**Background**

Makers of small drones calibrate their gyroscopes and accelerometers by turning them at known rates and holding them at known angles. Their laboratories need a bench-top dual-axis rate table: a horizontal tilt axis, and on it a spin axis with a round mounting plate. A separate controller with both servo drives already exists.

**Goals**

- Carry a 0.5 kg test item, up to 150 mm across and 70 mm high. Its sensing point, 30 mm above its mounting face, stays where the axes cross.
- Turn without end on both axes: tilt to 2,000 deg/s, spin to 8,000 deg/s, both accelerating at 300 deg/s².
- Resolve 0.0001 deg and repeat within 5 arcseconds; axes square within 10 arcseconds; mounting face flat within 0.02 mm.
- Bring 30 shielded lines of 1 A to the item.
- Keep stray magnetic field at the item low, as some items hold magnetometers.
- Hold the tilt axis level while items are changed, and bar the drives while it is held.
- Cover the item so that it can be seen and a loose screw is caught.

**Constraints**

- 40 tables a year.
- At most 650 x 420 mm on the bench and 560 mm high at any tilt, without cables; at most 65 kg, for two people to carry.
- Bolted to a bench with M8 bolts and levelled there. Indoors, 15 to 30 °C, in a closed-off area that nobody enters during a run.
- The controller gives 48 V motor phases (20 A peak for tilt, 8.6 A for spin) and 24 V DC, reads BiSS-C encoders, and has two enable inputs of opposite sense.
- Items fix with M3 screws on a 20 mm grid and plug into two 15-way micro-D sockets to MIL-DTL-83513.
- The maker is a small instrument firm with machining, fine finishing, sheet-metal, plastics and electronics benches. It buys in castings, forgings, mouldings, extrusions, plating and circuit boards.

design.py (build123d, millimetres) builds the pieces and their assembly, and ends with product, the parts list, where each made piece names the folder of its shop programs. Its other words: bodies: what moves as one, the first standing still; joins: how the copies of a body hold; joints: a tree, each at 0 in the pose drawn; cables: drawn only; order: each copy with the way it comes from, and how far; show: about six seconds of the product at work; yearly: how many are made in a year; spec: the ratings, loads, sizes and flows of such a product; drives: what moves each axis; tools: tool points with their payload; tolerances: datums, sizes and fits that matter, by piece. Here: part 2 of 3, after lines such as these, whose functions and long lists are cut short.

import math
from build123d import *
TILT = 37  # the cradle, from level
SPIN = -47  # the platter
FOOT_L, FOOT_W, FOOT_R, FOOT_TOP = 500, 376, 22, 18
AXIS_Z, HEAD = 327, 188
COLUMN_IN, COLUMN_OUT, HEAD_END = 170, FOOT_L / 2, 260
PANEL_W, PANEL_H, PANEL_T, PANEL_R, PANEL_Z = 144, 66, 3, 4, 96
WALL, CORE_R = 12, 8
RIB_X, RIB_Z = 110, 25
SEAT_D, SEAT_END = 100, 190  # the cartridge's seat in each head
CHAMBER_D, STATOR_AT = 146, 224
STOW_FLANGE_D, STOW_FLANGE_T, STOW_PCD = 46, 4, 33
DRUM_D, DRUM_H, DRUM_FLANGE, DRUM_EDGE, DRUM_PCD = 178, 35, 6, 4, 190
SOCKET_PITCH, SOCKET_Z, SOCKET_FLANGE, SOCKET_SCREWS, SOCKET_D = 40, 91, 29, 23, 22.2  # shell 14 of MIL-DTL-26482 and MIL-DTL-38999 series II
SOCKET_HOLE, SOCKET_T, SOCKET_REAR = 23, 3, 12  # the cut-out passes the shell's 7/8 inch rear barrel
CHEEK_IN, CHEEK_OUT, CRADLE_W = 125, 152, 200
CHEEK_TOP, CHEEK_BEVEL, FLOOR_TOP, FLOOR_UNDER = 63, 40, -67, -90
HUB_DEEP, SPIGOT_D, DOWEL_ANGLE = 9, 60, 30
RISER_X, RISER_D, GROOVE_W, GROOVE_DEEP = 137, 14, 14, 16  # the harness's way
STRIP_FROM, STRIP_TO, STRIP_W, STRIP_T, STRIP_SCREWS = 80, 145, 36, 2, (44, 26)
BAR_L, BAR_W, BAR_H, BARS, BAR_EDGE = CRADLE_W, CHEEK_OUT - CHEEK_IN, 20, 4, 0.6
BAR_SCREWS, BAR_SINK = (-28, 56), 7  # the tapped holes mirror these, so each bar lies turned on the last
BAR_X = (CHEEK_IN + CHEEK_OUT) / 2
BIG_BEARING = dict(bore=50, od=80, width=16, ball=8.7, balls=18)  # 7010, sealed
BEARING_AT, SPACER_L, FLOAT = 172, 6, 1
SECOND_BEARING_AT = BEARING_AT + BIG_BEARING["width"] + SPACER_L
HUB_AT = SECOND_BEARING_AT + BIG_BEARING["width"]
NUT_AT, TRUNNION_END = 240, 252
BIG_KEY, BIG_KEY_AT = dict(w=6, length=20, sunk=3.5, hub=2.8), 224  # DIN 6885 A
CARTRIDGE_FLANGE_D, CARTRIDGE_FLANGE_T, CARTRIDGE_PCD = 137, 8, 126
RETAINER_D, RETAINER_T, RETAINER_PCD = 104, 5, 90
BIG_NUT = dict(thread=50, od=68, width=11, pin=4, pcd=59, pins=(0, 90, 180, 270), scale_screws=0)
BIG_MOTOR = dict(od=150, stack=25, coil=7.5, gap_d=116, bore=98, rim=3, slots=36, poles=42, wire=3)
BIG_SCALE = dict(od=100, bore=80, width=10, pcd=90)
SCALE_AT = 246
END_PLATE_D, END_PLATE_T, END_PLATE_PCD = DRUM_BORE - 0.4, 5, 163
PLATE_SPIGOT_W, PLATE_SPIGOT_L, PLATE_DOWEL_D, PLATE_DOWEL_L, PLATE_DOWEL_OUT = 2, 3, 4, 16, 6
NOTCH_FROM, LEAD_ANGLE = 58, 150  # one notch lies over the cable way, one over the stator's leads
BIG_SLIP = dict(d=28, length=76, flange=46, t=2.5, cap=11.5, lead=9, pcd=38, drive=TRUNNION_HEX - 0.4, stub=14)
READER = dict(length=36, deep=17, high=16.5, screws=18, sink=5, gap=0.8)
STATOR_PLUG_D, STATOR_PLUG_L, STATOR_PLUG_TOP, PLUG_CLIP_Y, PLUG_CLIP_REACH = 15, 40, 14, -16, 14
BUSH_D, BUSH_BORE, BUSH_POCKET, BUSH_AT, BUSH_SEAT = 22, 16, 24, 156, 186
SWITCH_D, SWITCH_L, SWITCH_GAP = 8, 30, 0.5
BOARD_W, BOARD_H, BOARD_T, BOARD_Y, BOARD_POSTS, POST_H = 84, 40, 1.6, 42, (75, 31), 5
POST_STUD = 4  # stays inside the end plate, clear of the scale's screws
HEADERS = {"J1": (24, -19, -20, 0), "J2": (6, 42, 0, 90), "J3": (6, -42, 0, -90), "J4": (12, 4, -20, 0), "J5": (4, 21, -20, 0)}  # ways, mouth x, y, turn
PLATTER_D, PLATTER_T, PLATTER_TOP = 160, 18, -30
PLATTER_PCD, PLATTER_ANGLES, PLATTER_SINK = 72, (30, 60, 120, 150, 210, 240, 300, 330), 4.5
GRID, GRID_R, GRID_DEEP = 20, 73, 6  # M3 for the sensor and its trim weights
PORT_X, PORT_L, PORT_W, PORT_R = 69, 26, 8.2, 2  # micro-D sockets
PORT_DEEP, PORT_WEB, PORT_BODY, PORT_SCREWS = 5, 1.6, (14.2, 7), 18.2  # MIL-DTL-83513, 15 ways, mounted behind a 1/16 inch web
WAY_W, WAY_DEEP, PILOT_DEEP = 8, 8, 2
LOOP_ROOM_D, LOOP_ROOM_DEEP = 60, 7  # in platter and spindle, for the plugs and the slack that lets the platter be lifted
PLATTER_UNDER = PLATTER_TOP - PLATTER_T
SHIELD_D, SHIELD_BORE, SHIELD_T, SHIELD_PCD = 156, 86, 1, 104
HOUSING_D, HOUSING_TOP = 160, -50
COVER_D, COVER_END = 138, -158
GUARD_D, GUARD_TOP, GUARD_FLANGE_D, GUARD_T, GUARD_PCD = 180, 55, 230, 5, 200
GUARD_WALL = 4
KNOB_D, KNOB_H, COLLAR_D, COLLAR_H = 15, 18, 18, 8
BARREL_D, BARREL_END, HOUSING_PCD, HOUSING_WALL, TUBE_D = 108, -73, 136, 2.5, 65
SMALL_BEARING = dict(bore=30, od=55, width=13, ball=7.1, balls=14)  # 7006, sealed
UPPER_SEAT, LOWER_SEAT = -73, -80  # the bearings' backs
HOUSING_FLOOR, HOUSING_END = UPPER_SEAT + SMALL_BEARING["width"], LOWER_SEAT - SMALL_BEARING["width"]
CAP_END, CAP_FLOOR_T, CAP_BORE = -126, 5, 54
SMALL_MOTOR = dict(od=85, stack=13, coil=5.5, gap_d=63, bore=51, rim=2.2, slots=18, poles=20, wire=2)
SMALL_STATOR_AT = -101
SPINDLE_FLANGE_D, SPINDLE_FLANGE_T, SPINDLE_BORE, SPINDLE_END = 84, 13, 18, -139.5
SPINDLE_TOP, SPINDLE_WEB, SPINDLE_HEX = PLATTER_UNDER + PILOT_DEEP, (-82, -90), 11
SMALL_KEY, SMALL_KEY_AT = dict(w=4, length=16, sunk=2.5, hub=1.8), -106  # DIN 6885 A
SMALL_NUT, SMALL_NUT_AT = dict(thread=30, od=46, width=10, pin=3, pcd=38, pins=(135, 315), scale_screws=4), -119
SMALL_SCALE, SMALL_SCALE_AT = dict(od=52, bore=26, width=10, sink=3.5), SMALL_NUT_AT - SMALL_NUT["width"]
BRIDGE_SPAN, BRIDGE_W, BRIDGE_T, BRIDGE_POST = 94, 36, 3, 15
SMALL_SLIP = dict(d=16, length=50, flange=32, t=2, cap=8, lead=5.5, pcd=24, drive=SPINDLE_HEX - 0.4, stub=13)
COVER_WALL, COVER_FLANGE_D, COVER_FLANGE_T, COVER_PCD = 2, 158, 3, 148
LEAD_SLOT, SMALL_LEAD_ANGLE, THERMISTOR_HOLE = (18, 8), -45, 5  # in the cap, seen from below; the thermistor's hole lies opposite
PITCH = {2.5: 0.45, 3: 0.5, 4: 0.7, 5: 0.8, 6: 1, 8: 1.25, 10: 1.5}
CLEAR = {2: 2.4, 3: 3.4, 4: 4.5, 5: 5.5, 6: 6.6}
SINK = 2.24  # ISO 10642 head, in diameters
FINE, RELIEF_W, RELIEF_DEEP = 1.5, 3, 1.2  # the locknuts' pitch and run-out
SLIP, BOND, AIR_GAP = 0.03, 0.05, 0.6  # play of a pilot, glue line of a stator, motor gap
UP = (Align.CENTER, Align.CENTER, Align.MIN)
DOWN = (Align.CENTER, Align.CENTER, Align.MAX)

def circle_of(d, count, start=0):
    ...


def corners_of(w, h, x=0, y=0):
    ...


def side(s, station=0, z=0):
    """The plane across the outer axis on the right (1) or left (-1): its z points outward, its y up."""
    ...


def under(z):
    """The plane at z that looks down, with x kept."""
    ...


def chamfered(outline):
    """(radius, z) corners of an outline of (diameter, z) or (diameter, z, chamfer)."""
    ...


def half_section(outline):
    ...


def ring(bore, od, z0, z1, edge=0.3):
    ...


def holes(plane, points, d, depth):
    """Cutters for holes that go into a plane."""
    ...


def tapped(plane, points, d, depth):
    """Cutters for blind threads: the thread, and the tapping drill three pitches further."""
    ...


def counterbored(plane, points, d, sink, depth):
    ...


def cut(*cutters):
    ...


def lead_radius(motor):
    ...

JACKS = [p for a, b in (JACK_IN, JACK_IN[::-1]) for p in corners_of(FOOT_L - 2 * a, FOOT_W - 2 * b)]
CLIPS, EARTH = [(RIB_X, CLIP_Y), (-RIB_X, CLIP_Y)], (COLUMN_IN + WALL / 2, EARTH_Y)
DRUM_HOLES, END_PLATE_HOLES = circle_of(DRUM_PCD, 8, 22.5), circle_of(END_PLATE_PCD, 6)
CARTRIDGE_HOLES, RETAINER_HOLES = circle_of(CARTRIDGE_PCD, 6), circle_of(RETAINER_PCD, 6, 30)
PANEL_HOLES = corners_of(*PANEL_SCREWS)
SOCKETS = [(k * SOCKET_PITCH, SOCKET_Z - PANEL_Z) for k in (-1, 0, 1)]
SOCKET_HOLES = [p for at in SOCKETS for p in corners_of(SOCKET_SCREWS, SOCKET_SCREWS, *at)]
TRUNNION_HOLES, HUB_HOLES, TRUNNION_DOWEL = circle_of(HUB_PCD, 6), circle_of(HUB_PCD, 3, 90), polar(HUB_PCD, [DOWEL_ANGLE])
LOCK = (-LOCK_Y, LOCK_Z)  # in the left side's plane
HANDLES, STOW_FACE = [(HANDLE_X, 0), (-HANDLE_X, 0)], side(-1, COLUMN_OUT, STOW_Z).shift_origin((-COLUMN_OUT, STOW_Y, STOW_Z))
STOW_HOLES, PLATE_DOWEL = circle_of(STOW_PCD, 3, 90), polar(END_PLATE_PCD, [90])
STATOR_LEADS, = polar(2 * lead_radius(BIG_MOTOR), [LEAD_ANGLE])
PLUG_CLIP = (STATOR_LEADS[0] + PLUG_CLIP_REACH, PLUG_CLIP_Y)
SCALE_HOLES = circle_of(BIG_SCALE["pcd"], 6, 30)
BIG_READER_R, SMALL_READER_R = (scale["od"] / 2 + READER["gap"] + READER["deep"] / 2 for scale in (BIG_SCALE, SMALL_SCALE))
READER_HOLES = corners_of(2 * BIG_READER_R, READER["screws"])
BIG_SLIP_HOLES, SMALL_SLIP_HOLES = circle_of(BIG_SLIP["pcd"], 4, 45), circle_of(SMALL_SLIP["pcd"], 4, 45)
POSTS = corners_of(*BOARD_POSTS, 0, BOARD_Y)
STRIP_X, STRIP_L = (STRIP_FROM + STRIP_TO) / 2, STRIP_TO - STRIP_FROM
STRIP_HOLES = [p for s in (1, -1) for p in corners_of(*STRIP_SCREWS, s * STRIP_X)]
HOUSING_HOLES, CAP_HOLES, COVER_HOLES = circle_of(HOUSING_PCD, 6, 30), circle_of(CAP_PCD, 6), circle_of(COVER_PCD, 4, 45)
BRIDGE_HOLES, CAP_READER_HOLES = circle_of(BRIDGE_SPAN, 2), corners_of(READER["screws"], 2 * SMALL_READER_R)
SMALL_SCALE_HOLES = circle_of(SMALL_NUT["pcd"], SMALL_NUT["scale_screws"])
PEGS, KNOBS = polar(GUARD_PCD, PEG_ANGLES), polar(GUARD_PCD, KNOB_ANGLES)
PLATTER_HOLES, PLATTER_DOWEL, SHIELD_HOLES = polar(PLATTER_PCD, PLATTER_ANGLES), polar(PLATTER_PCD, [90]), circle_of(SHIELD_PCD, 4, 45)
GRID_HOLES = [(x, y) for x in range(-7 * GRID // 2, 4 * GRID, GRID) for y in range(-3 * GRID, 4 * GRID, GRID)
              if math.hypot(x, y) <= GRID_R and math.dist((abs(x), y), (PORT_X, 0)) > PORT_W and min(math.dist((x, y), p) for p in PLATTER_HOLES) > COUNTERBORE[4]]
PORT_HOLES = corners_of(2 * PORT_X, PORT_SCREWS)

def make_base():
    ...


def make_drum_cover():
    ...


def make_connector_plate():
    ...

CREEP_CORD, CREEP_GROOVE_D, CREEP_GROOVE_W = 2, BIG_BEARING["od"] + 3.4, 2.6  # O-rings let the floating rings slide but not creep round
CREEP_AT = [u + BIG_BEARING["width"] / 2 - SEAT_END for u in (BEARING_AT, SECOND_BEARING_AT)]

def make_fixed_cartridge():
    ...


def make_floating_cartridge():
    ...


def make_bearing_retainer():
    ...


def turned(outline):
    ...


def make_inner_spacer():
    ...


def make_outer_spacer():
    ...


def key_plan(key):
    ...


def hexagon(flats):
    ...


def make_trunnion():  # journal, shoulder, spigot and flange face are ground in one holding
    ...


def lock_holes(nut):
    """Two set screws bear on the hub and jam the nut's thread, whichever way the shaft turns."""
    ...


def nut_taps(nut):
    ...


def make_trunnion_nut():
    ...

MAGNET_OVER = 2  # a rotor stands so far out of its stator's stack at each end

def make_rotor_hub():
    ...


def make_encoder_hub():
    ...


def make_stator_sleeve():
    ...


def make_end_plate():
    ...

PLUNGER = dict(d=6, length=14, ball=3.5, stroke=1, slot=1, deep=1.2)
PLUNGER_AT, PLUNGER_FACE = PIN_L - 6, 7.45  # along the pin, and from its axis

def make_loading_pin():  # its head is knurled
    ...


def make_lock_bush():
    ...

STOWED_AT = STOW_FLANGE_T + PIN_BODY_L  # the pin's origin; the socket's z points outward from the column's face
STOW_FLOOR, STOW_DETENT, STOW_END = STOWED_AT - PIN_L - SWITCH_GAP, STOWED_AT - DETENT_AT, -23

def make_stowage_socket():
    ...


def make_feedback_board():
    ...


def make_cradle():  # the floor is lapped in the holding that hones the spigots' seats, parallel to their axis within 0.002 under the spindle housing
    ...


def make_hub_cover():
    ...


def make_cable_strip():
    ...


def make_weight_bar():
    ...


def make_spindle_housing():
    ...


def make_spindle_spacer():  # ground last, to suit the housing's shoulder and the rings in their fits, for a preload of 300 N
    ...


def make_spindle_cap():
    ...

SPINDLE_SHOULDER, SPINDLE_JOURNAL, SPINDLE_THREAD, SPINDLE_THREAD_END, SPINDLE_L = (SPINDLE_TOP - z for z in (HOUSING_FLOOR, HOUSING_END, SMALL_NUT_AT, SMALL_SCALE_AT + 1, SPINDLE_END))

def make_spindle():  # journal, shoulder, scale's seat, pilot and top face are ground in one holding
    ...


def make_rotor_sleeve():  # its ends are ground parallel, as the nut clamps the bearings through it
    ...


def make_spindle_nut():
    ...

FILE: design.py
BRIDGE_L, BRIDGE_R, BRIDGE_BORE = BRIDGE_SPAN + 12, 14, SMALL_SLIP["d"] + 0.3


def make_slip_ring_bridge():  # tightened once the capsule stands in the spindle's hexagon
    with BuildPart() as bridge:
        with BuildSketch():
            RectangleRounded(BRIDGE_L, BRIDGE_W, BRIDGE_R)
        extrude(amount=BRIDGE_T)
        top = Plane.XY.offset(BRIDGE_T)
        cut(holes(top, [(0, 0)], BRIDGE_BORE, BRIDGE_T), holes(top, BRIDGE_HOLES, CLEAR[4], BRIDGE_T), holes(top, SMALL_SLIP_HOLES, 3, BRIDGE_T))
    return bridge.part


COVER_H, COVER_BORE = FLOOR_UNDER - COVER_END, COVER_D - 2 * COVER_WALL
SPINDLE_COVER = [(COVER_BORE, 0, 0.5), (COVER_FLANGE_D, 0, 0.3), (COVER_FLANGE_D, COVER_FLANGE_T, 0.3), (COVER_D, COVER_FLANGE_T), (COVER_D, COVER_H, 2), (0, COVER_H),
                 (0, COVER_H - COVER_WALL - 1), (COVER_BORE, COVER_H - COVER_WALL - 1, 1)]


def make_spindle_cover():
    with BuildPart() as cover:
        revolve(half_section(SPINDLE_COVER), Axis.Z)
        cut(holes(Plane.XY.offset(COVER_FLANGE_T), COVER_HOLES, CLEAR[3], COVER_FLANGE_T))
    return cover.part


PLATTER = [(0, WAY_DEEP), (LOOP_ROOM_D, WAY_DEEP), (LOOP_ROOM_D, PILOT_DEEP, 0.5), (SPINDLE_FLANGE_D, PILOT_DEEP),
           (SPINDLE_FLANGE_D, 0, 0.3), (PLATTER_D, 0, 0.5), (PLATTER_D, PLATTER_T, 0.8), (0, PLATTER_T)]
DOWEL_DEEP = 6


def make_platter():  # face and seat are lapped flat and parallel once all holes are in
    with BuildPart() as platter:
        revolve(half_section(PLATTER), Axis.Z)
        top = Plane.XY.offset(PLATTER_T)
        cut(counterbored(top, PLATTER_HOLES, 4, PLATTER_SINK, PLATTER_T), tapped(top, GRID_HOLES, 3, GRID_DEEP))
        for plane, depth in ((top, PORT_DEEP - PORT_WEB), (under(0), PLATTER_T - PORT_DEEP)):  # each socket goes in from below, with its lead and plug
            with BuildSketch(plane):
                with Locations((PORT_X, 0), (-PORT_X, 0)):
                    RectangleRounded(PORT_W, PORT_L, PORT_R)
            extrude(amount=-depth, mode=Mode.SUBTRACT)
        with BuildSketch():
            with Locations((PORT_X, 0), (-PORT_X, 0)):
                SlotOverall(*PORT_BODY, rotation=90)
        extrude(amount=PLATTER_T, mode=Mode.SUBTRACT)
        with BuildSketch():  # wire way
            SlotCenterToCenter(2 * PORT_X, WAY_W)
        extrude(amount=WAY_DEEP, mode=Mode.SUBTRACT)
        cut(holes(top, PORT_HOLES, CLEAR[2], PORT_DEEP), tapped(under(0), SHIELD_HOLES, 3, 7))
        cut(holes(under(PILOT_DEEP), [(x, -y) for x, y in PLATTER_DOWEL], 4, DOWEL_DEEP + 2))
    return platter.part


def make_magnetic_shield():  # also closes the wire way
    with BuildPart() as shield:
        with BuildSketch():
            Circle(SHIELD_D / 2)
            Circle(SHIELD_BORE / 2, mode=Mode.SUBTRACT)
        extrude(amount=SHIELD_T)
        cut(holes(Plane.XY.offset(SHIELD_T), SHIELD_HOLES, CLEAR[3], SHIELD_T))
    return shield.part


GUARD_BORE, GUARD_FLATS, PEG_HOLE = HOUSING_D + 1, CRADLE_W - 2, 7.5
TUBE_L = GUARD_TOP - FLOOR_TOP - 2 * GUARD_T


def make_guard_flange():
    with BuildPart() as flange:
        with BuildSketch():
            Circle(GUARD_FLANGE_D / 2)
            Rectangle(GUARD_FLANGE_D, GUARD_FLATS, mode=Mode.INTERSECT)
            Circle(GUARD_BORE / 2, mode=Mode.SUBTRACT)
        extrude(amount=GUARD_T)
        top = Plane.XY.offset(GUARD_T)
        cut(holes(top, PEGS, PEG_HOLE, GUARD_T), holes(top, KNOBS, CLEAR[5], GUARD_T))
    return flange.part


def make_guard_tube():
    with BuildPart() as tube:
        Cylinder(GUARD_D / 2, TUBE_L, align=UP)
        Cylinder(GUARD_D / 2 - GUARD_WALL, TUBE_L, align=UP, mode=Mode.SUBTRACT)
    return tube.part


LID_EDGE = 1


def make_guard_lid():
    with BuildPart() as lid:
        Cylinder(GUARD_D / 2, GUARD_T, align=UP)
        chamfer(edges().sort_by(Axis.Z)[-1], LID_EDGE)
    return lid.part


# Bought parts
def screw(standard, d, length):
    """ISO 4762 cap, ISO 7380 button, ISO 10642 countersunk or ISO 4026 set screw, with its hexagon socket."""
    if standard == "ISO4762":
        head, key = {3: (5.5, 2.5), 4: (7, 3), 5: (8.5, 4), 6: (10, 5)}[d]
        outline, top = [(d, 0), (head, 0), (head, d, d / 12), (0, d)], d
    elif standard == "ISO7380":
        head, key, top = 1.9 * d, {2.5: 1.5, 3: 2, 4: 2.5}[d], 0.55 * d
        outline = [(d, 0), (head, 0), (head, 0.2 * top), (0.75 * head, 0.75 * top), (0.48 * head, top), (0, top)]
    elif standard == "ISO10642":
        outline, key, top = [(d, (1 - SINK) * d / 2), (SINK * d, 0), (0, 0)], {3: 2, 4: 2.5}[d], 0
    else:
        outline, key, top = [(d, 0), (0, 0)], d / 2, 0
    with BuildPart() as body:
        revolve(half_section([(0, -length), (d, -length, min(0.12 * d, 0.6)), *outline]), Axis.Z)
        extrude(hexagon(key).moved(Pos(0, 0, top)), 0.45 * d, dir=(0, 0, -1), mode=Mode.SUBTRACT)
    return body.part


def dowel(d, length):
    return turned([(0, 0), (d, 0, d / 10), (d, length, d / 10), (0, length)])


def parallel_key(key):
    with BuildPart() as body:
        extrude(key_plan(key), key["w"], dir=(0, 0, 1))
    return body.part


def post(d, length, stud, flats):
    with BuildPart() as body:
        extrude(hexagon(flats), length, dir=(0, 0, 1))
        Cylinder(d / 2, stud, align=DOWN)
        cut(holes(Plane.XY.offset(length), [(0, 0)], d, min(length - 0.5, 2 * d)))
    return body.part


SEAL_T, SEAL_GAP = 1, 0.2


def bearing_ring(b, outer):
    """One ring of an angular-contact bearing; z = 0 is its back. The outer ring carries a non-contact seal on each side."""
    pitch, land = (b["bore"] + b["od"]) / 2, 0.62 * b["ball"]
    with BuildPart() as body:
        with BuildSketch(Plane.XZ):
            Polygon(*chamfered(ring(pitch + land, b["od"], 0, b["width"], 0.6) if outer else ring(b["bore"], pitch - land, 0, b["width"], 0.6)), align=None)
            with Locations((pitch / 2, b["width"] / 2)):
                Circle(b["ball"] * 0.51, mode=Mode.SUBTRACT)
                if outer:
                    Rectangle(0.96 * b["ball"], b["width"], align=(Align.CENTER, Align.MIN), mode=Mode.SUBTRACT)
            if outer:
                with Locations(*[((pitch - land) / 2 + SEAL_GAP, z) for z in (SEAL_T, b["width"] - SEAL_T)]):
                    Rectangle(b["ball"], SEAL_T, align=(Align.MIN, Align.CENTER))
        revolve(axis=Axis.Z)
    return body.part


def bearing_balls(b):
    pitch = (b["bore"] + b["od"]) / 2
    with BuildPart() as balls:
        revolve(half_section(ring(pitch - 2, pitch + 2, b["width"] / 2 - 0.55 * b["ball"], b["width"] / 2 + 0.55 * b["ball"])), Axis.Z)  # cage
        with Locations((0, 0, b["width"] / 2)):
            with PolarLocations(pitch / 2, b["balls"]):
                Sphere(b["ball"] / 2, rotation=(0, 90, 0))
    return balls.part


def make_creep_ring():
    with BuildPart() as o_ring:
        Torus((BIG_BEARING["od"] + CREEP_GROOVE_D) / 4, CREEP_CORD / 2)  # squeezed 15 %
    return o_ring.part


def motor_stack(m):
    with BuildPart() as stack:
        with BuildSketch():
            Circle(m["od"] / 2)
            Circle(m["gap_d"] / 2, mode=Mode.SUBTRACT)
            with PolarLocations(m["gap_d"] / 2, m["slots"]):
                Rectangle(2.4, 1.2, mode=Mode.SUBTRACT)  # slot mouths
        extrude(amount=m["stack"])
    return stack.part


def lead_points(m):
    return [(lead_radius(m), k * 2 * m["wire"]) for k in (-1, 0, 1)]


def motor_windings(m, lead):
    """Both end windings, with three phase leads toward +z."""
    outer, inner = m["od"] - 2 * m["rim"], m["gap_d"] + 2.6
    with BuildPart() as windings:
        for z0, z1 in ((0, -m["coil"]), (m["stack"], m["stack"] + m["coil"])):
            revolve(half_section([(inner, z0), (outer, z0), (outer, z1, 0.3 * m["coil"]), (inner, z1, 0.3 * m["coil"])]), Axis.Z)
            with Locations((0, 0, z1)):
                with PolarLocations(lead_radius(m), m["slots"], start_angle=180 / m["slots"]):
                    Box(m["od"] - m["gap_d"], 1, m["coil"], mode=Mode.SUBTRACT)  # between the coils
        add(holes(under(m["stack"] + 1), lead_points(m), m["wire"], m["coil"] + lead - 1))
    return windings.part


def motor_rotor(m):
    outer = m["gap_d"] / 2 - AIR_GAP
    with BuildPart() as rotor:
        with BuildSketch(Plane.XY.offset(-MAGNET_OVER)):
            Circle(outer)
            Circle(m["bore"] / 2, mode=Mode.SUBTRACT)
            with PolarLocations(outer, m["poles"]):
                Rectangle(outer - m["bore"] / 2, 0.5, mode=Mode.SUBTRACT)  # between the magnets
        extrude(amount=m["stack"] + 2 * MAGNET_OVER)
    return rotor.part


def make_outer_scale():
    with BuildPart() as scale_ring:
        revolve(half_section(ring(BIG_SCALE["bore"], BIG_SCALE["od"], 0, BIG_SCALE["width"])), Axis.Z)
        cut(holes(Plane.XY.offset(BIG_SCALE["width"]), SCALE_HOLES, CLEAR[3], BIG_SCALE["width"]))
    return scale_ring.part


def make_inner_scale():
    with BuildPart() as scale_ring:
        revolve(half_section(ring(SMALL_SCALE["bore"], SMALL_SCALE["od"], 0, SMALL_SCALE["width"])), Axis.Z)
        cut(counterbored(Plane.XY.offset(SMALL_SCALE["width"]), SMALL_SCALE_HOLES, 3, SMALL_SCALE["sink"], SMALL_SCALE["width"]))
    return scale_ring.part


def read_head(threaded):
    """Stands on z = 0 and reads toward -x."""
    top, fixings = Plane.XY.offset(READER["high"]), [(0, s * READER["screws"] / 2) for s in (1, -1)]
    with BuildPart() as head:
        with BuildSketch():
            RectangleRounded(READER["deep"], READER["length"], 3)
        extrude(amount=READER["high"])
        cut(holes(top, fixings, 3, READER["high"]) if threaded else counterbored(top, fixings, 3, READER["sink"], READER["high"]))
    return head.part


def slip_ring_case(s):
    """Flange on z = 0, brush barrel toward -z, lead cap toward +z."""
    with BuildPart() as case:
        revolve(half_section([(s["drive"] + 3, -s["length"]), (s["d"], -s["length"], 0.5), (s["d"], 0), (s["flange"], 0), (s["flange"], s["t"]), (s["d"], s["t"]),
                              (s["d"], s["t"] + s["cap"], 1), (0, s["t"] + s["cap"]), (0, -2), (s["drive"] + 3, -2)]), Axis.Z)
        cut(holes(Plane.XY.offset(s["t"]), circle_of(s["pcd"], 4, 45), CLEAR[3], s["t"]))
    return case.part


def slip_ring_rotor(s):
    with BuildPart() as rotor:
        with Locations((0, 0, -s["length"])):
            Cylinder(s["drive"] / 2 + 1.45, s["length"] - 2.05, align=UP)  # ring stack
        extrude(hexagon(s["drive"]).moved(Pos(0, 0, -s["length"])), s["stub"], dir=(0, 0, -1))  # floats in the shaft's hexagon
    return rotor.part


FINE_CONTACTS = [(0, 0), *circle_of(5, 6), *circle_of(10, 12), *circle_of(15, 18)]


def receptacle(*contacts):
    """Square-flange bayonet receptacle; z = 0 is the panel."""
    with BuildPart() as shell:
        with BuildSketch():
            RectangleRounded(SOCKET_FLANGE, SOCKET_FLANGE, 3)
        extrude(amount=SOCKET_T)
        revolve(half_section([(0, -PANEL_T - SOCKET_REAR), (SOCKET_D, -PANEL_T - SOCKET_REAR, 0.5), (SOCKET_D, 16, 0.5), (SOCKET_D - 3, 16), (SOCKET_D - 3, 6), (0, 6)]), Axis.Z)
        with Locations((0, 0, 12)):
            with PolarLocations(SOCKET_D / 2, 3, start_angle=90):
                Cylinder(1, 2.4, rotation=(0, 90, 0))  # bayonet pins
        for d, pins in contacts:
            add(holes(under(6), pins, d, 6))
        cut(holes(Plane.XY.offset(SOCKET_T), corners_of(SOCKET_SCREWS, SOCKET_SCREWS), 3, SOCKET_T))
    return shell.part


PORT_FLANGE, PORT_T, PORT_REAR = (7.8, 23.7), 2.5, 11
JACKPOST = dict(d=2.18, pitch=0.454, flats=3.2, high=3.2, stud=4, deep=2.7)  # 2-56 UNC, for the jackscrews of the test item's plug
JACK_HOLES = [(0, s * PORT_SCREWS / 2) for s in (1, -1)]


def make_platter_socket():
    """z = 0 is the flange's front."""
    with BuildPart() as socket:
        with BuildSketch():
            RectangleRounded(*PORT_FLANGE, 1.5)
        extrude(amount=-PORT_T)
        with BuildSketch(Plane.XY.offset(-PORT_REAR)):
            SlotOverall(PORT_BODY[0] - 0.4, PORT_BODY[1] - 0.4, rotation=90)
        extrude(amount=PORT_REAR + PORT_DEEP)
        with BuildSketch(Plane.XY.offset(PORT_DEEP)):
            SlotOverall(PORT_BODY[0] - 2, PORT_BODY[1] - 2, rotation=90)
        extrude(amount=-PORT_DEEP, mode=Mode.SUBTRACT)
        cut(holes(Plane.XY, JACK_HOLES, JACKPOST["d"], PORT_T))
    return socket.part


def make_jackpost():
    with BuildPart() as body:
        add(post(JACKPOST["d"], JACKPOST["high"], JACKPOST["stud"], JACKPOST["flats"]))
        with Locations((0, 0, JACKPOST["high"])):
            Box(2 * JACKPOST["flats"], 0.5, 0.5, align=DOWN, mode=Mode.SUBTRACT)  # for a screwdriver
    return body.part


def make_plunger_body():
    """z = 0 is the nose; its rolled lip keeps the ball."""
    d, length, room, mouth = PLUNGER["d"], PLUNGER["length"], PLUNGER["ball"] + 0.1, PLUNGER["ball"] - 0.1
    with BuildPart() as body:
        revolve(half_section([(0, -length), (d, -length, 0.5), (d, 0, 0.5), (mouth, 0), (mouth, -0.2), (room, -0.2), (room, -0.6 * length), (0, -0.6 * length)]), Axis.Z)
        with Locations((0, 0, -length)):
            Box(2 * d, PLUNGER["slot"], PLUNGER["deep"], align=UP, mode=Mode.SUBTRACT)
    return body.part


def make_plunger_ball():
    with BuildPart() as ball:
        with Locations((0, 0, PLUNGER["stroke"] - PLUNGER["ball"] / 2)):
            Sphere(PLUNGER["ball"] / 2)
    return ball.part


def make_lock_switch():
    with BuildPart() as switch:
        Cylinder(SWITCH_D / 2, SWITCH_L, align=UP)
    return switch.part


def make_switch_nut():
    with BuildPart() as nut:
        extrude(hexagon(13), 4, dir=(0, 0, 1))
        Cylinder(SWITCH_D / 2, 4, align=UP, mode=Mode.SUBTRACT)
    return nut.part


def make_knob_stud():
    return turned([(0, -14), (5, -14, 0.6), (5, 0), (COLLAR_D, 0, 0.5), (COLLAR_D, COLLAR_H / 2, 1), (KNOB_D, COLLAR_H / 2), (KNOB_D, COLLAR_H), (6, COLLAR_H), (6, 2 * COLLAR_H), (0, 2 * COLLAR_H)])


def make_knob():
    with BuildPart() as knob:
        Cylinder(KNOB_D / 2, KNOB_H, align=UP)
        fillet(edges().sort_by(Axis.Z)[-1], 4)
        Cylinder(3, COLLAR_H, align=UP, mode=Mode.SUBTRACT)
    return knob.part


TRUNK_D, CLIP_T, CLIP_REACH = 6, 1.5, 12


def cable_clip(d, reach):
    """The loop lies along x, beside the screw hole."""
    with BuildPart() as clip:
        with BuildSketch(Plane.YZ):
            with Locations((-reach / 2, 0)):
                Rectangle(1.5 * reach, CLIP_T, align=(Align.MIN, Align.MIN))
            with Locations((reach, d / 2 + CLIP_T)):
                Circle(d / 2 + CLIP_T)
                Circle(d / 2, mode=Mode.SUBTRACT)
        extrude(amount=WALL / 2, both=True)
        cut(holes(Plane.XY.offset(CLIP_T), [(0, 0)], 5.3, CLIP_T))
    return clip.part


INLINE_D, INLINE_L = 7, 20  # passes each shaft's hexagon and the cheek's riser beside another lead


def inline_plug(d=INLINE_D, length=INLINE_L):
    """A mated pair, with a groove where its halves meet."""
    middle = length / 2
    return turned([(0, 0), (d, 0, 0.8), (d, middle - 0.5), (d - 1, middle), (d, middle + 0.5), (d, length, 0.8), (0, length)])


LUG_L = 18


def make_earth_lug():
    with BuildPart() as lug:
        with BuildSketch():
            Circle(5)
            Rectangle(LUG_L, 4, align=(Align.MIN, Align.CENTER))
            Circle(5.3 / 2, mode=Mode.SUBTRACT)
        extrude(amount=CLIP_T)
        with Locations((LUG_L - 4, 0, 2.5)):
            Cylinder(2.5, 8, rotation=(0, 90, 0))
    return lug.part


HEADER_H, HEADER_PITCH, PLUG_OUT = 5, 2, 2


def header_rows(ways):
    return 2 if ways > 8 else 1


def header(name):
    """A side-entry JST PH or PHD header with its plug; the mouth is at y = 0 and faces -y."""
    ways = HEADERS[name][0]
    width, deep = ways // header_rows(ways) * HEADER_PITCH + 1.9, {1: 7.6, 2: 9.5}[header_rows(ways)]
    with BuildPart() as body:
        Box(width, deep, HEADER_H, align=(Align.CENTER, Align.MIN, Align.MIN))
        with Locations((0, 0, 0.5)):
            Box(width - 1.5, PLUG_OUT, HEADER_H - 1, align=(Align.CENTER, Align.MAX, Align.MIN))
    return body.part


# Places
CRADLE = Location((0, 0, AXIS_Z), (TILT, 0, 0))
SPINNER = CRADLE * Rot(0, 0, SPIN)
SIDES = (1, -1)  # right, with the motor; left, with the encoder
FLIP = Rot(180, 0, 0)


def head(s, station):
    return side(s, station, AXIS_Z).location


def shaft(s, station):
    return CRADLE * side(s, station).location


def down(body, z):
    return body * under(z).location


def at(place, points):
    return [place * Pos(*p) for p in points]


PLATE_TOP = HEAD_END + END_PLATE_T
PANEL = side(1, COLUMN_OUT - PANEL_T, PANEL_Z).location
BOARD = head(-1, PLATE_TOP + POST_H) * Pos(0, BOARD_Y)
HEADER_AT = {name: BOARD * Pos(x, y, BOARD_T) * Rot(0, 0, turn) for name, (ways, x, y, turn) in HEADERS.items()}
STATOR = head(1, STATOR_AT) * Rot(0, 0, LEAD_ANGLE)  # leads outboard, through the end plate's notch
SMALL_STATOR = down(CRADLE, SMALL_STATOR_AT) * Rot(0, 0, SMALL_LEAD_ANGLE)
BRIDGE_TOP = CAP_END - BRIDGE_POST
SMALL_SLIP_AT = BRIDGE_TOP - BRIDGE_T
BIG_LEAD, SMALL_LEAD = 3, 7
STUB_END, SMALL_STUB_END = PLATE_TOP - BIG_SLIP["length"] - BIG_SLIP["stub"], SMALL_SLIP_AT + SMALL_SLIP["length"] + SMALL_SLIP["stub"]
GROOVE_Z, POCKET_PLUG, TEST_Y, POWER_Y, READER_Y = FLOOR_UNDER + (GROOVE_DEEP + STRIP_T) / 2, 98, -3.2, 4.3, 2.5  # the harness's lanes in the cradle
LEAD_OUT, DRUM_PLUG, LOOM_LANE, TEST_LANE, SWITCH_LANE = PLATE_TOP + BIG_SLIP["lead"], 30, -5.5, 7.5, -6  # and in the drums and the cable ways
LOOP_X, LOOP_Y, LOOP_Z = 20.5, 24.5, PLATTER_UNDER + 1  # a platter plug lies against the wall of its room, opposite the other
DOWNWARD = Rot(90, 0, 0)
BIG_BEARINGS = [(s, u, turn) for s in SIDES for u, turn in ((SECOND_BEARING_AT - SPACER_L, FLIP), (SECOND_BEARING_AT, Rot()))]
SMALL_BEARINGS = [Pos(0, 0, UPPER_SEAT), Pos(0, 0, LOWER_SEAT) * FLIP]
BAR_AT = [CRADLE * Pos(s * BAR_X, 0, CHEEK_TOP + k * BAR_H) * Rot(0, 0, 90 if (BARS - k) % 2 else -90) for k in range(BARS) for s in SIDES]
PIN_AT = STOW_FACE.location * Pos(0, 0, STOWED_AT) * FLIP  # stowed, as the table runs
PLUNGER_PLACE = PIN_AT * side(1, PLUNGER_FACE, PLUNGER_AT).location
PLUG_CLIP_AT = head(1, PLATE_TOP) * Pos(*PLUG_CLIP) * Rot(0, 0, 90)
KEY_TURN = Plane(origin=(0, 0, 0), x_dir=(0, 0, 1), z_dir=(1, 0, 0)).location
GUARD_SEAT = CRADLE * Pos(0, 0, FLOOR_TOP + GUARD_T)
PORTS = [SPINNER * Pos(s * PORT_X, 0, PLATTER_TOP - PORT_DEEP) for s in SIDES]

# Screws: standard, diameter, length, places. All that turn with the cradle or the platter go in with medium threadlocker
SCREWS = {
    "Jacking screw": ("ISO4026", 10, 16, at(Pos(0, 0, FOOT_TOP - 1), JACKS)),
    "Clip screw": ("ISO4762", 5, 10, [*(Pos(*p, RIB_Z - CLIP_T) * FLIP for p in (*CLIPS, EARTH)), PLUG_CLIP_AT * Pos(0, 0, CLIP_T)]),
    "Stowage screw": ("ISO10642", 4, 12, at(STOW_FACE.location * Pos(0, 0, STOW_FLANGE_T), STOW_HOLES)),
    "Drum screw": ("ISO10642", 4, 16, [p for s in SIDES for p in at(head(s, HEAD_END + DRUM_FLANGE), DRUM_HOLES)]),
    "Panel screw": ("ISO10642", 3, 10, at(PANEL * Pos(0, 0, PANEL_T), PANEL_HOLES)),
    "Receptacle screw": ("ISO7380", 2.5, 6, at(PANEL * Pos(0, 0, PANEL_T + SOCKET_T), SOCKET_HOLES)),
    "Cartridge screw": ("ISO4762", 6, 20, [p for s in SIDES for p in at(head(s, SEAT_END + CARTRIDGE_FLANGE_T), CARTRIDGE_HOLES)]),
    "Retainer screw": ("ISO10642", 4, 12, [p for s in SIDES for p in at(head(s, HUB_AT + RETAINER_T + FLOAT * (s > 0)), RETAINER_HOLES)]),
    "End plate screw": ("ISO4762", 4, 16, [p for s in SIDES for p in at(head(s, PLATE_TOP), END_PLATE_HOLES)]),
    "Outer head screw": ("ISO4762", 3, 12, at(head(-1, PLATE_TOP), READER_HOLES)),
    "Outer slip ring screw": ("ISO4762", 3, 6, [p for s in SIDES for p in at(head(s, PLATE_TOP + BIG_SLIP["t"]), BIG_SLIP_HOLES)]),
    "Board screw": ("ISO7380", 3, 5, at(BOARD * Pos(0, 0, BOARD_T), corners_of(*BOARD_POSTS))),
    "Trunnion screw": ("ISO4762", 6, 30, [p * FLIP for s in SIDES for p in at(shaft(s, CHEEK_IN + HUB_DEEP), TRUNNION_HOLES)]),
    "Hub cover screw": ("ISO10642", 3, 16, [p * FLIP for s in SIDES for p in at(shaft(s, CHEEK_IN), HUB_HOLES)]),
    "Scale screw": ("ISO4762", 3, 16, at(shaft(-1, SCALE_AT + BIG_SCALE["width"]), SCALE_HOLES)),
    "Trunnion lock screw": ("ISO4026", 4, 10, [p for s in SIDES for p in at(shaft(s, NUT_AT + 10), lock_holes(BIG_NUT))]),
    "Spindle lock screw": ("ISO4026", 3, 6, at(down(SPINNER, SMALL_NUT_AT - 6), lock_holes(SMALL_NUT))),
    "Strip screw": ("ISO7380", 3, 8, at(down(CRADLE, FLOOR_UNDER), STRIP_HOLES)),
    "Weight screw": ("ISO4762", 6, 25, [bar * Pos(x, 0, BAR_H - BAR_SINK) for bar in BAR_AT for x in BAR_SCREWS]),
    "Housing screw": ("ISO4762", 5, 16, at(CRADLE * Pos(0, 0, HOUSING_FLOOR), HOUSING_HOLES)),
    "Cap screw": ("ISO4762", 4, 20, at(CRADLE * Pos(0, 0, HOUSING_FLOOR), CAP_HOLES)),
    "Inner scale screw": ("ISO4762", 3, 12, at(down(SPINNER, SMALL_SCALE_AT - SMALL_SCALE["width"] + SMALL_SCALE["sink"]), SMALL_SCALE_HOLES)),
    "Inner head screw": ("ISO4762", 3, 16, at(down(CRADLE, CAP_END - READER["high"] + READER["sink"]), CAP_READER_HOLES)),
    "Bridge screw": ("ISO7380", 4, 8, at(down(CRADLE, SMALL_SLIP_AT), BRIDGE_HOLES)),
    "Inner slip ring screw": ("ISO4762", 3, 5, at(down(CRADLE, SMALL_SLIP_AT - SMALL_SLIP["t"]), SMALL_SLIP_HOLES)),
    "Spindle cover screw": ("ISO4762", 3, 8, at(down(CRADLE, FLOOR_UNDER - COVER_FLANGE_T), COVER_HOLES)),
    "Guard peg": ("ISO4762", 4, 8, at(CRADLE * Pos(0, 0, FLOOR_TOP), PEGS)),
    "Platter screw": ("ISO4762", 4, 20, at(SPINNER * Pos(0, 0, PLATTER_TOP - PLATTER_SINK), PLATTER_HOLES)),
    "Shield screw": ("ISO7380", 3, 6, at(down(SPINNER, PLATTER_UNDER - SHIELD_T), SHIELD_HOLES)),
}


def placed(places, shape):
    return [place * shape for place in places]


def screws(name):
    *size, places = SCREWS[name]
    return placed(places, screw(*size))


if __name__ == "__main__":
    assembly = Compound(children=[
        Location() * make_base(),  # Base-1
        *placed([head(s, HEAD_END) for s in SIDES], make_drum_cover()),  # Drum cover
        PANEL * make_connector_plate(),  # Connector plate-1
        PANEL * Pos(*SOCKETS[0], PANEL_T) * receptacle((1.6, circle_of(6, 4, 45)), (1, circle_of(14, 8))),  # Power receptacle-1
        PANEL * Pos(*SOCKETS[1], PANEL_T) * receptacle((0.8, FINE_CONTACTS)),  # Feedback receptacle-1
        PANEL * Pos(*SOCKETS[2], PANEL_T) * receptacle((0.8, FINE_CONTACTS)),  # Test receptacle-1
        *placed([Pos(*p, RIB_Z) * FLIP for p in CLIPS], cable_clip(TRUNK_D, CLIP_REACH)),  # Cable clip
        Pos(*EARTH, RIB_Z) * FLIP * make_earth_lug(),  # Earth lug-1
        head(-1, BUSH_AT) * Pos(*LOCK) * make_lock_bush(),  # Lock bush-1
        STOW_FACE.location * make_stowage_socket(),  # Stowage socket-1
        down(STOW_FACE.location, STOW_FLOOR) * make_lock_switch(),  # Lock switch-1
        down(STOW_FACE.location, STOW_END) * make_switch_nut(),  # Switch nut-1
        PIN_AT * make_loading_pin(),  # Loading pin-1
        PLUNGER_PLACE * make_plunger_body(),  # Plunger body-1
        PLUNGER_PLACE * make_plunger_ball(),  # Plunger ball-1
        head(1, SEAT_END) * make_floating_cartridge(),  # Floating cartridge-1

        head(-1, SEAT_END) * make_fixed_cartridge(),  # Fixed cartridge-1
        *placed([head(1, SEAT_END + z) for z in CREEP_AT], make_creep_ring()),  # Creep ring
        *placed([head(s, HUB_AT + FLOAT * (s > 0)) for s in SIDES], make_bearing_retainer()),  # Bearing retainer
        *placed([head(s, u) * turn for s, u, turn in BIG_BEARINGS], bearing_ring(BIG_BEARING, True)),  # Trunnion bearing outer ring
        *placed([head(s, u) * turn for s, u, turn in BIG_BEARINGS], bearing_balls(BIG_BEARING)),  # Trunnion bearing balls
        *placed([shaft(s, u) * turn for s, u, turn in BIG_BEARINGS], bearing_ring(BIG_BEARING, False)),  # Trunnion bearing inner ring
        *placed([head(s, SECOND_BEARING_AT - SPACER_L) for s in SIDES], make_outer_spacer()),  # Outer spacer
        *placed([shaft(s, SECOND_BEARING_AT - SPACER_L) for s in SIDES], make_inner_spacer()),  # Inner spacer
        *placed([shaft(s, CHEEK_OUT) for s in SIDES], make_trunnion()),  # Trunnion
        *placed([shaft(s, CHEEK_OUT - 8) * Pos(*TRUNNION_DOWEL[0]) for s in SIDES], dowel(6, 16)),  # Trunnion dowel
        *placed([shaft(s, BIG_KEY_AT) * Pos(BIG_BEARING["bore"] / 2 - BIG_KEY["sunk"], 0) * KEY_TURN for s in SIDES], parallel_key(BIG_KEY)),  # Trunnion key
        *placed([shaft(s, NUT_AT) for s in SIDES], make_trunnion_nut()),  # Trunnion nut
        shaft(1, HUB_AT) * make_rotor_hub(),  # Rotor hub-1
        STATOR * motor_stack(BIG_MOTOR),  # Outer stator-1
        STATOR * motor_windings(BIG_MOTOR, BIG_LEAD),  # Outer windings-1
        shaft(1, STATOR_AT) * motor_rotor(BIG_MOTOR),  # Outer rotor-1
        head(1, HEAD_END) * Rot(0, 180, 0) * make_stator_sleeve(),  # Stator sleeve-1
        shaft(-1, HUB_AT) * make_encoder_hub(),  # Encoder hub-1
        shaft(-1, SCALE_AT) * make_outer_scale(),  # Outer scale-1
        *placed([head(-1, HEAD_END) * Rot(0, 0, a) * Pos(BIG_READER_R, 0) * FLIP for a in (0, 180)], read_head(threaded=True)),  # Outer read head
        *placed([head(s, HEAD_END) for s in SIDES], make_end_plate()),  # End plate
        *placed([head(s, HEAD_END + PLATE_DOWEL_OUT - PLATE_DOWEL_L) * Pos(*PLATE_DOWEL[0]) for s in SIDES], dowel(PLATE_DOWEL_D, PLATE_DOWEL_L)),  # Plate dowel
        head(1, LEAD_OUT) * Pos(STATOR_LEADS[0], STATOR_PLUG_TOP) * DOWNWARD * inline_plug(STATOR_PLUG_D, STATOR_PLUG_L),  # Stator plug-1
        PLUG_CLIP_AT * cable_clip(STATOR_PLUG_D, PLUG_CLIP_REACH),  # Plug clip-1
        *placed([head(s, PLATE_TOP) for s in SIDES], slip_ring_case(BIG_SLIP)),  # Outer slip ring case
        *placed([shaft(s, PLATE_TOP) for s in SIDES], slip_ring_rotor(BIG_SLIP)),  # Outer slip ring rotor
        *placed(at(head(-1, PLATE_TOP), POSTS), post(3, POST_H, POST_STUD, 5.5)),  # Board post
        BOARD * make_feedback_board(),  # Feedback board-1
        HEADER_AT["J1"] * header("J1"),  # Trunk header-1
        *placed([HEADER_AT[name] for name in ("J2", "J3")], header("J2")),  # Encoder header
        HEADER_AT["J4"] * header("J4"),  # Spindle header-1
        HEADER_AT["J5"] * header("J5"),  # Lock header-1
        CRADLE * make_cradle(),  # Cradle-1
        *placed([shaft(s, CHEEK_IN) for s in SIDES], make_hub_cover()),  # Hub cover
        *placed([CRADLE * Pos(s * STRIP_X, 0, FLOOR_UNDER) for s in SIDES], make_cable_strip()),  # Cable strip
        *placed(BAR_AT, make_weight_bar()),  # Weight bar
        CRADLE * Pos(0, 0, FLOOR_TOP) * make_spindle_housing(),  # Spindle housing-1
        down(CRADLE, BARREL_END) * make_spindle_cap(),  # Spindle cap-1
        *placed([CRADLE * p for p in SMALL_BEARINGS], bearing_ring(SMALL_BEARING, True)),  # Spindle bearing outer ring
        *placed([CRADLE * p for p in SMALL_BEARINGS], bearing_balls(SMALL_BEARING)),  # Spindle bearing balls
        *placed([SPINNER * p for p in SMALL_BEARINGS], bearing_ring(SMALL_BEARING, False)),  # Spindle bearing inner ring
        SPINNER * Pos(0, 0, LOWER_SEAT) * make_spindle_spacer(),  # Spindle spacer-1
        SMALL_STATOR * motor_stack(SMALL_MOTOR),  # Inner stator-1
        SMALL_STATOR * motor_windings(SMALL_MOTOR, SMALL_LEAD),  # Inner windings-1
        down(SPINNER, SMALL_STATOR_AT) * motor_rotor(SMALL_MOTOR),  # Inner rotor-1
        down(SPINNER, SPINDLE_TOP) * make_spindle(),  # Spindle-1
        down(SPINNER, SMALL_KEY_AT) * Pos(SMALL_BEARING["bore"] / 2 - SMALL_KEY["sunk"], 0) * KEY_TURN * parallel_key(SMALL_KEY),  # Spindle key-1
        down(SPINNER, HOUSING_END) * make_rotor_sleeve(),  # Rotor sleeve-1
        down(SPINNER, SMALL_SCALE_AT) * make_inner_scale(),  # Inner scale-1
        down(SPINNER, SMALL_NUT_AT) * make_spindle_nut(),  # Spindle nut-1
        *placed([down(CRADLE, CAP_END) * Rot(0, 0, a) * Pos(SMALL_READER_R, 0) for a in (90, -90)], read_head(threaded=False)),  # Inner read head
        *placed(at(down(CRADLE, CAP_END), BRIDGE_HOLES), post(4, BRIDGE_POST, 8, 7)),  # Bridge post
        down(CRADLE, BRIDGE_TOP) * make_slip_ring_bridge(),  # Slip ring bridge-1
        down(CRADLE, SMALL_SLIP_AT) * slip_ring_case(SMALL_SLIP),  # Inner slip ring case-1
        down(SPINNER, SMALL_SLIP_AT) * slip_ring_rotor(SMALL_SLIP),  # Inner slip ring rotor-1
        down(CRADLE, FLOOR_UNDER) * make_spindle_cover(),  # Spindle cover-1
        *placed([shaft(1, POCKET_PLUG) * Pos(TEST_Y, GROOVE_Z), head(1, LEAD_OUT) * Pos(TEST_LANE, -DRUM_PLUG) * DOWNWARD], inline_plug()),  # Test plug
        *placed([shaft(1, POCKET_PLUG) * Pos(POWER_Y, GROOVE_Z), head(1, LEAD_OUT) * Pos(0, -DRUM_PLUG) * DOWNWARD], inline_plug()),  # Motor plug
        shaft(-1, POCKET_PLUG) * Pos(0, GROOVE_Z) * inline_plug(),  # Feedback plug-1
        *placed([SPINNER * side(s, -INLINE_L / 2, LOOP_Z).location * Pos(LOOP_Y, 0) for s in SIDES], inline_plug()),  # Platter plug
        SPINNER * Pos(0, 0, PLATTER_UNDER) * make_platter(),  # Platter-1
        SPINNER * Pos(*PLATTER_DOWEL[0], SPINDLE_TOP - DOWEL_DEEP - 1) * dowel(4, 2 * DOWEL_DEEP),  # Platter dowel-1
        SPINNER * Pos(0, 0, PLATTER_UNDER - SHIELD_T) * make_magnetic_shield(),  # Magnetic shield-1
        *placed(PORTS, make_platter_socket()),  # Platter socket
        *placed([p for port in PORTS for p in at(port * Pos(0, 0, PORT_WEB), JACK_HOLES)], make_jackpost()),  # Jackpost
        CRADLE * Pos(0, 0, FLOOR_TOP) * make_guard_flange(),  # Guard flange-1
        GUARD_SEAT * make_guard_tube(),  # Guard tube-1
        GUARD_SEAT * Pos(0, 0, TUBE_L) * make_guard_lid(),  # Guard lid-1
        *placed(at(GUARD_SEAT, KNOBS), make_knob_stud()),  # Knob stud
        *placed(at(GUARD_SEAT * Pos(0, 0, COLLAR_H), KNOBS), make_knob()),  # Knob
        *screws("Jacking screw"),  # Jacking screw
        *screws("Clip screw"),  # Clip screw
        *screws("Stowage screw"),  # Stowage screw
        *screws("Drum screw"),  # Drum screw
        *screws("Panel screw"),  # Panel screw
        *screws("Receptacle screw"),  # Receptacle screw
        *screws("Cartridge screw"),  # Cartridge screw
        *screws("Retainer screw"),  # Retainer screw
        *screws("End plate screw"),  # End plate screw
        *screws("Outer head screw"),  # Outer head screw
        *screws("Outer slip ring screw"),  # Outer slip ring screw
        *screws("Board screw"),  # Board screw
        *screws("Trunnion screw"),  # Trunnion screw
        *screws("Hub cover screw"),  # Hub cover screw
        *screws("Scale screw"),  # Scale screw
        *screws("Trunnion lock screw"),  # Trunnion lock screw
        *screws("Spindle lock screw"),  # Spindle lock screw
        *screws("Strip screw"),  # Strip screw
        *screws("Weight screw"),  # Weight screw
        *screws("Housing screw"),  # Housing screw
        *screws("Cap screw"),  # Cap screw
        *screws("Inner scale screw"),  # Inner scale screw
        *screws("Inner head screw"),  # Inner head screw
        *screws("Bridge screw"),  # Bridge screw
        *screws("Inner slip ring screw"),  # Inner slip ring screw
        *screws("Spindle cover screw"),  # Spindle cover screw
        *screws("Guard peg"),  # Guard peg
        *screws("Platter screw"),  # Platter screw
        *screws("Shield screw"),  # Shield screw
    ])


# Parts list
GREY, BLACKENED = "#c4c8cc paint", "blackened steel"
CARBON, ALLOY, ALUMINIUM, SHEET = "steel C45", "alloy steel 42CrMo4", "aluminium 6061-T6", "aluminium 5052-H32"


def made(name, material, finish, **more):
    return {name: {"folder": name.lower().replace(" ", "_"), "material": material, "finish": finish, **more}}


def bought(name, sold_as, material, finish, grams, **more):
    return {name: {"bought": sold_as, "material": material, "finish": finish, "grams": grams, **more}}


def thread(male, d, pitch, z0, z1, x=0, y=0):
    return {"male": male, "d": d, "pitch": pitch, "from": [x, y, z0], "to": [x, y, z1]}


def nut_threads(nut):
    return [thread(False, nut["thread"], FINE, 0, nut["width"]), *(thread(False, nut["pin"], PITCH[nut["pin"]], 0, nut["width"], *p) for p in nut_taps(nut))]


BIG_BEARING_NAME, SMALL_BEARING_NAME = "sealed angular contact ball bearing 7010 AC-2RZ P4, 50 x 80 x 16", "sealed angular contact ball bearing 7006 AC-2RZ P4, 30 x 55 x 13"
BIG_MOTOR_NAME = "frameless torque motor 150 x 25, bore 98, 9 N m, 48 V, 1.0 N m/A, with thermistor"
SMALL_MOTOR_NAME = "frameless torque motor 85 x 13, bore 51, 1.4 N m, 48 V, 0.28 N m/A, with thermistor"
BIG_SLIP_NAME = "capsule slip ring 28 x 76, 32 ways of 1 A and 4 of 10 A, gold on gold, 600 rpm"
SMALL_SLIP_NAME = "fibre-brush capsule slip ring 16 x 50, 30 shielded ways of 1 A, 2000 rpm"
PLUNGER_NAME = "ball plunger M6 x 14, slot, steel, 7 to 14 N"
KNOB_NAME, OLIVE = "thumb screw M5 x 14 with collar and plastic knob 15", "#14281a paint"
PIECES = {
    **made("Base", "aluminium A356", GREY),
    **made("Drum cover", ALUMINIUM, GREY),
    **made("Connector plate", SHEET, GREY),
    **made("Lock bush", ALLOY, BLACKENED),
    **made("Loading pin", ALLOY, BLACKENED),
    **made("Stowage socket", ALLOY, BLACKENED, threads=[thread(False, SWITCH_D, 1, STOW_END, STOW_FLOOR)]),
    **made("Floating cartridge", CARBON, BLACKENED),
    **made("Fixed cartridge", CARBON, BLACKENED),
    **made("Bearing retainer", CARBON, BLACKENED),
    **made("Outer spacer", CARBON, "ground steel"),
    **made("Inner spacer", CARBON, "ground steel"),
    **made("Trunnion", ALLOY, BLACKENED, threads=[thread(True, BIG_NUT["thread"], FINE, NUT_AT - CHEEK_OUT, TRUNNION_END - CHEEK_OUT)]),
    **made("Trunnion nut", CARBON, BLACKENED, threads=nut_threads(BIG_NUT)),
    **made("Rotor hub", CARBON, BLACKENED),
    **made("Stator sleeve", ALUMINIUM, "aluminium"),
    **made("Encoder hub", CARBON, BLACKENED),
    **made("End plate", ALUMINIUM, "aluminium"),
    **made("Feedback board", "FR4", "green"),
    **made("Cradle", ALUMINIUM, GREY),
    **made("Hub cover", ALUMINIUM, GREY),
    **made("Cable strip", SHEET, GREY),
    **made("Weight bar", "mild steel S235", "#1d1d20 blackened steel"),
    **made("Spindle housing", CARBON, "nickel"),
    **made("Spindle spacer", CARBON, "ground steel"),
    **made("Spindle cap", ALUMINIUM, "aluminium"),
    **made("Spindle", ALLOY, "ground steel", threads=[thread(True, SMALL_NUT["thread"], FINE, SPINDLE_THREAD, SPINDLE_THREAD_END)]),
    **made("Rotor sleeve", CARBON, BLACKENED),
    **made("Spindle nut", CARBON, BLACKENED, threads=nut_threads(SMALL_NUT)),
    **made("Slip ring bridge", SHEET, "aluminium"),
    **made("Spindle cover", ALUMINIUM, "#565c66 paint"),
    **made("Platter", "aluminium 7075-T6", "aluminium"),
    **made("Magnetic shield", "steel DC01", "zinc steel"),
    **made("Guard flange", "PC", "clear"),
    **made("Guard tube", "PC", "clear"),
    **made("Guard lid", "PC", "#eceeec plastic"),
    **bought("Power receptacle", "bayonet connector receptacle, shell 14, insert 14-12: 4 contacts of 13 A (22 A peak) and 8 of 7.5 A", "aluminium", OLIVE, 32),
    **bought("Feedback receptacle", "bayonet connector receptacle, shell 14, insert 14-35: 37 contacts of 3 A, keyed A", "aluminium", OLIVE, 28),
    **bought("Test receptacle", "bayonet connector receptacle, shell 14, insert 14-35: 37 contacts of 3 A, keyed N", "aluminium", OLIVE, 28),
    **bought("Cable clip", "moulded cable clamp for 6 mm, screw hole 5.3", "PA6", "black plastic", 1),
    **bought("Plug clip", "moulded cable clamp for 15 mm, screw hole 5.3", "PA6", "black plastic", 1.5),
    **bought("Earth lug", "ring terminal M5, 2.5 mm2", "copper", "tin", 2),
    **bought("Lock switch", "inductive proximity switch M8 x 1, flush, range 2 mm, 10 to 30 V, PNP with antivalent outputs", "brass", "nickel", 10, threads=[thread(True, SWITCH_D, 1, 0, SWITCH_L)]),
    **bought("Switch nut", "thin hexagon nut M8 x 1, 13 across flats", "brass", "nickel", 3, threads=[thread(False, SWITCH_D, 1, 0, 4)]),
    **bought("Plunger body", PLUNGER_NAME, "mild steel", BLACKENED, 2.36, threads=[thread(True, PLUNGER["d"], PITCH[6], -PLUNGER["length"], 0)]),
    **bought("Plunger ball", PLUNGER_NAME, "hardened steel", "hardened steel", 0.175),
    **bought("Trunnion bearing outer ring", BIG_BEARING_NAME, "bearing steel", "ground steel", 115),
    **bought("Trunnion bearing balls", BIG_BEARING_NAME, "bearing steel", "steel", 55),
    **bought("Trunnion bearing inner ring", BIG_BEARING_NAME, "bearing steel", "ground steel", 85),
    **bought("Spindle bearing outer ring", SMALL_BEARING_NAME, "bearing steel", "ground steel", 52),
    **bought("Spindle bearing balls", SMALL_BEARING_NAME, "bearing steel", "steel", 24),
    **bought("Spindle bearing inner ring", SMALL_BEARING_NAME, "bearing steel", "ground steel", 36),
    **bought("Outer stator", BIG_MOTOR_NAME, "laminated silicon steel", "steel", 877),
    **bought("Outer windings", BIG_MOTOR_NAME, "copper, potted", "copper", 710),
    **bought("Outer rotor", BIG_MOTOR_NAME, "steel ring with neodymium magnets", "nickel", 603),
    **bought("Inner stator", SMALL_MOTOR_NAME, "laminated silicon steel", "steel", 164),
    **bought("Inner windings", SMALL_MOTOR_NAME, "copper, potted", "copper", 168),
    **bought("Inner rotor", SMALL_MOTOR_NAME, "steel ring with neodymium magnets", "nickel", 120),
    **bought("Outer scale", "absolute optical scale ring 100 x 80 x 10, 26 bit", "stainless steel", "steel", 210),
    **bought("Inner scale", "absolute optical scale ring 52 x 26 x 10, 26 bit", "stainless steel", "steel", 120),
    **bought("Outer read head", "optical encoder read head, BiSS-C, 5 V 0.25 A, tapped M3", "aluminium", "black paint", 18,
             threads=[thread(False, 3, PITCH[3], 0, READER["high"], 0, s * READER["screws"] / 2) for s in SIDES]),
    **bought("Inner read head", "optical encoder read head, BiSS-C, 5 V 0.25 A, counterbored for M3", "aluminium", "black paint", 18),
    **bought("Outer slip ring case", BIG_SLIP_NAME, "aluminium", "black paint", 80),
    **bought("Outer slip ring rotor", BIG_SLIP_NAME, "brass rings in epoxy", "gold", 54),
    **bought("Inner slip ring case", SMALL_SLIP_NAME, "aluminium", "black paint", 22),
    **bought("Inner slip ring rotor", SMALL_SLIP_NAME, "brass rings in epoxy", "gold", 14),
    **bought("Platter socket", "micro-D connector socket, 15 ways of 3 A, flange tapped 2-56", "aluminium", "dark grey paint", 4,
             threads=[thread(False, JACKPOST["d"], JACKPOST["pitch"], 0, -PORT_T, *p) for p in JACK_HOLES]),
    **bought("Jackpost", "micro-D jackpost 2-56 UNC, slotted, for a 1/16 inch panel", "stainless steel", "steel", 0.25,
             threads=[thread(True, JACKPOST["d"], JACKPOST["pitch"], 0, -JACKPOST["stud"]),
                      thread(False, JACKPOST["d"], JACKPOST["pitch"], JACKPOST["high"], JACKPOST["high"] - JACKPOST["deep"])]),
    **bought("Platter plug", "keyed nano circular in-line connector pair, 16 ways of 1 A", "brass", "nickel", 3),
    **bought("Stator plug", "keyed circular in-line connector pair, 3 ways of 20 A and 2 of 2 A", "brass", "nickel", 25),
    **bought("Test plug", "keyed nano circular in-line connector pair, 37 ways of 1 A", "brass", "nickel", 3),
    **bought("Motor plug", "keyed miniature circular in-line connector pair, 4 ways of 5 A (10 A peak)", "brass", "nickel", 3),
    **bought("Feedback plug", "keyed miniature circular in-line connector pair, 12 ways of 1 A", "brass", "nickel", 3),
    **bought("Trunk header", "JST PHD connector header with plug, 24 ways, side entry", "PA6", "white plastic", 2),
    **bought("Encoder header", "JST PH connector header with plug, 6 ways, side entry", "PA6", "white plastic", 0.8),
    **bought("Spindle header", "JST PHD connector header with plug, 12 ways, side entry", "PA6", "white plastic", 1),
    **bought("Lock header", "JST PH connector header with plug, 4 ways, side entry", "PA6", "white plastic", 0.5),
    **bought("Board post", "brass spacer pillar M3, 5 high, stud 4", "brass", "brass", 1.2,
             threads=[thread(True, 3, PITCH[3], 0, -POST_STUD), thread(False, 3, PITCH[3], POST_H, 0.5)]),
    **bought("Bridge post", "brass spacer pillar M4, 15 high, stud 8", "brass", "brass", 5.5,
             threads=[thread(True, 4, PITCH[4], 0, -8), thread(False, 4, PITCH[4], BRIDGE_POST, BRIDGE_POST - 8)]),
    **bought("Trunnion key", "parallel key DIN6885 A 6 x 6 x 20, steel C45", "steel", "steel", 5.3),
    **bought("Spindle key", "parallel key DIN6885 A 4 x 4 x 16, steel C45", "steel", "steel", 1.9),
    **bought("Knob stud", KNOB_NAME, "stainless steel", "chrome", 17, threads=[thread(True, 5, PITCH[5], 0, -14)]),
    **bought("Knob", KNOB_NAME, "bakelite", "black plastic", 4),
    "Creep ring": {"bought": "ORING 80x2", "material": "rubber NBR"},
    "Trunnion dowel": {"bought": "ISO2338 6x16"},
    "Plate dowel": {"bought": f"ISO2338 {PLATE_DOWEL_D}x{PLATE_DOWEL_L}"},
    "Platter dowel": {"bought": "ISO2338 4x12"},
    **{name: {"bought": f"{standard} M{d}x{length}", "finish": "steel"} for name, (standard, d, length, _) in SCREWS.items()},
}


def copies(name, *numbers):
    """The numbered copies of a piece; of a screw, all of them if no numbers are given."""
    return [f"{name}-{k}" for k in numbers or range(1, len(SCREWS[name][3]) + 1)]


def half(name, n):
    """The screws of the right (1) or left (2) side."""
    every = copies(name)
    return every[(n - 1) * len(every) // 2:n * len(every) // 2]


def point(place, *p):
    return [round(v, 2) for v in (place * Pos(*p)).position]


def direction(place, *v):
    return [round(c, 6) for c in (place * Pos(*v)).position - place.position]


# Each bearing's balls and cage stay with its outer ring
CRADLE_BODY = [
    "Cradle-1", "Rotor hub-1", "Outer rotor-1", "Encoder hub-1", "Outer scale-1", "Spindle housing-1", "Spindle cap-1", "Inner stator-1", "Inner windings-1",
    "Slip ring bridge-1", "Inner slip ring case-1", "Spindle cover-1", "Guard flange-1", "Guard tube-1", "Guard lid-1", "Test plug-1", "Motor plug-1", "Feedback plug-1",
    *copies("Trunnion bearing inner ring", 1, 2, 3, 4), *copies("Weight bar", *range(1, 2 * BARS + 1)),
    *(c for name in ("Trunnion", "Inner spacer", "Trunnion dowel", "Trunnion key", "Trunnion nut", "Outer slip ring rotor", "Hub cover", "Cable strip",
                     "Spindle bearing outer ring", "Spindle bearing balls", "Inner read head", "Bridge post", "Knob stud", "Knob") for c in copies(name, 1, 2)),
    *(c for name in ("Trunnion screw", "Trunnion lock screw", "Hub cover screw", "Scale screw", "Strip screw", "Weight screw", "Housing screw", "Cap screw", "Inner head screw", "Bridge screw",
                     "Inner slip ring screw", "Spindle cover screw", "Guard peg") for c in copies(name))]
PLATTER_BODY = [
    "Platter-1", "Spindle-1", "Spindle spacer-1", "Spindle key-1", "Rotor sleeve-1", "Inner rotor-1", "Inner scale-1", "Spindle nut-1", "Inner slip ring rotor-1", "Platter dowel-1",
    "Magnetic shield-1", *copies("Jackpost", 1, 2, 3, 4), *(c for name in ("Spindle bearing inner ring", "Platter socket", "Platter plug") for c in copies(name, 1, 2)),
    *(c for name in ("Spindle lock screw", "Inner scale screw", "Platter screw", "Shield screw") for c in copies(name))]
BOARD_HEADERS = ["Trunk header-1", "Spindle header-1", "Lock header-1", *copies("Encoder header", 1, 2)]
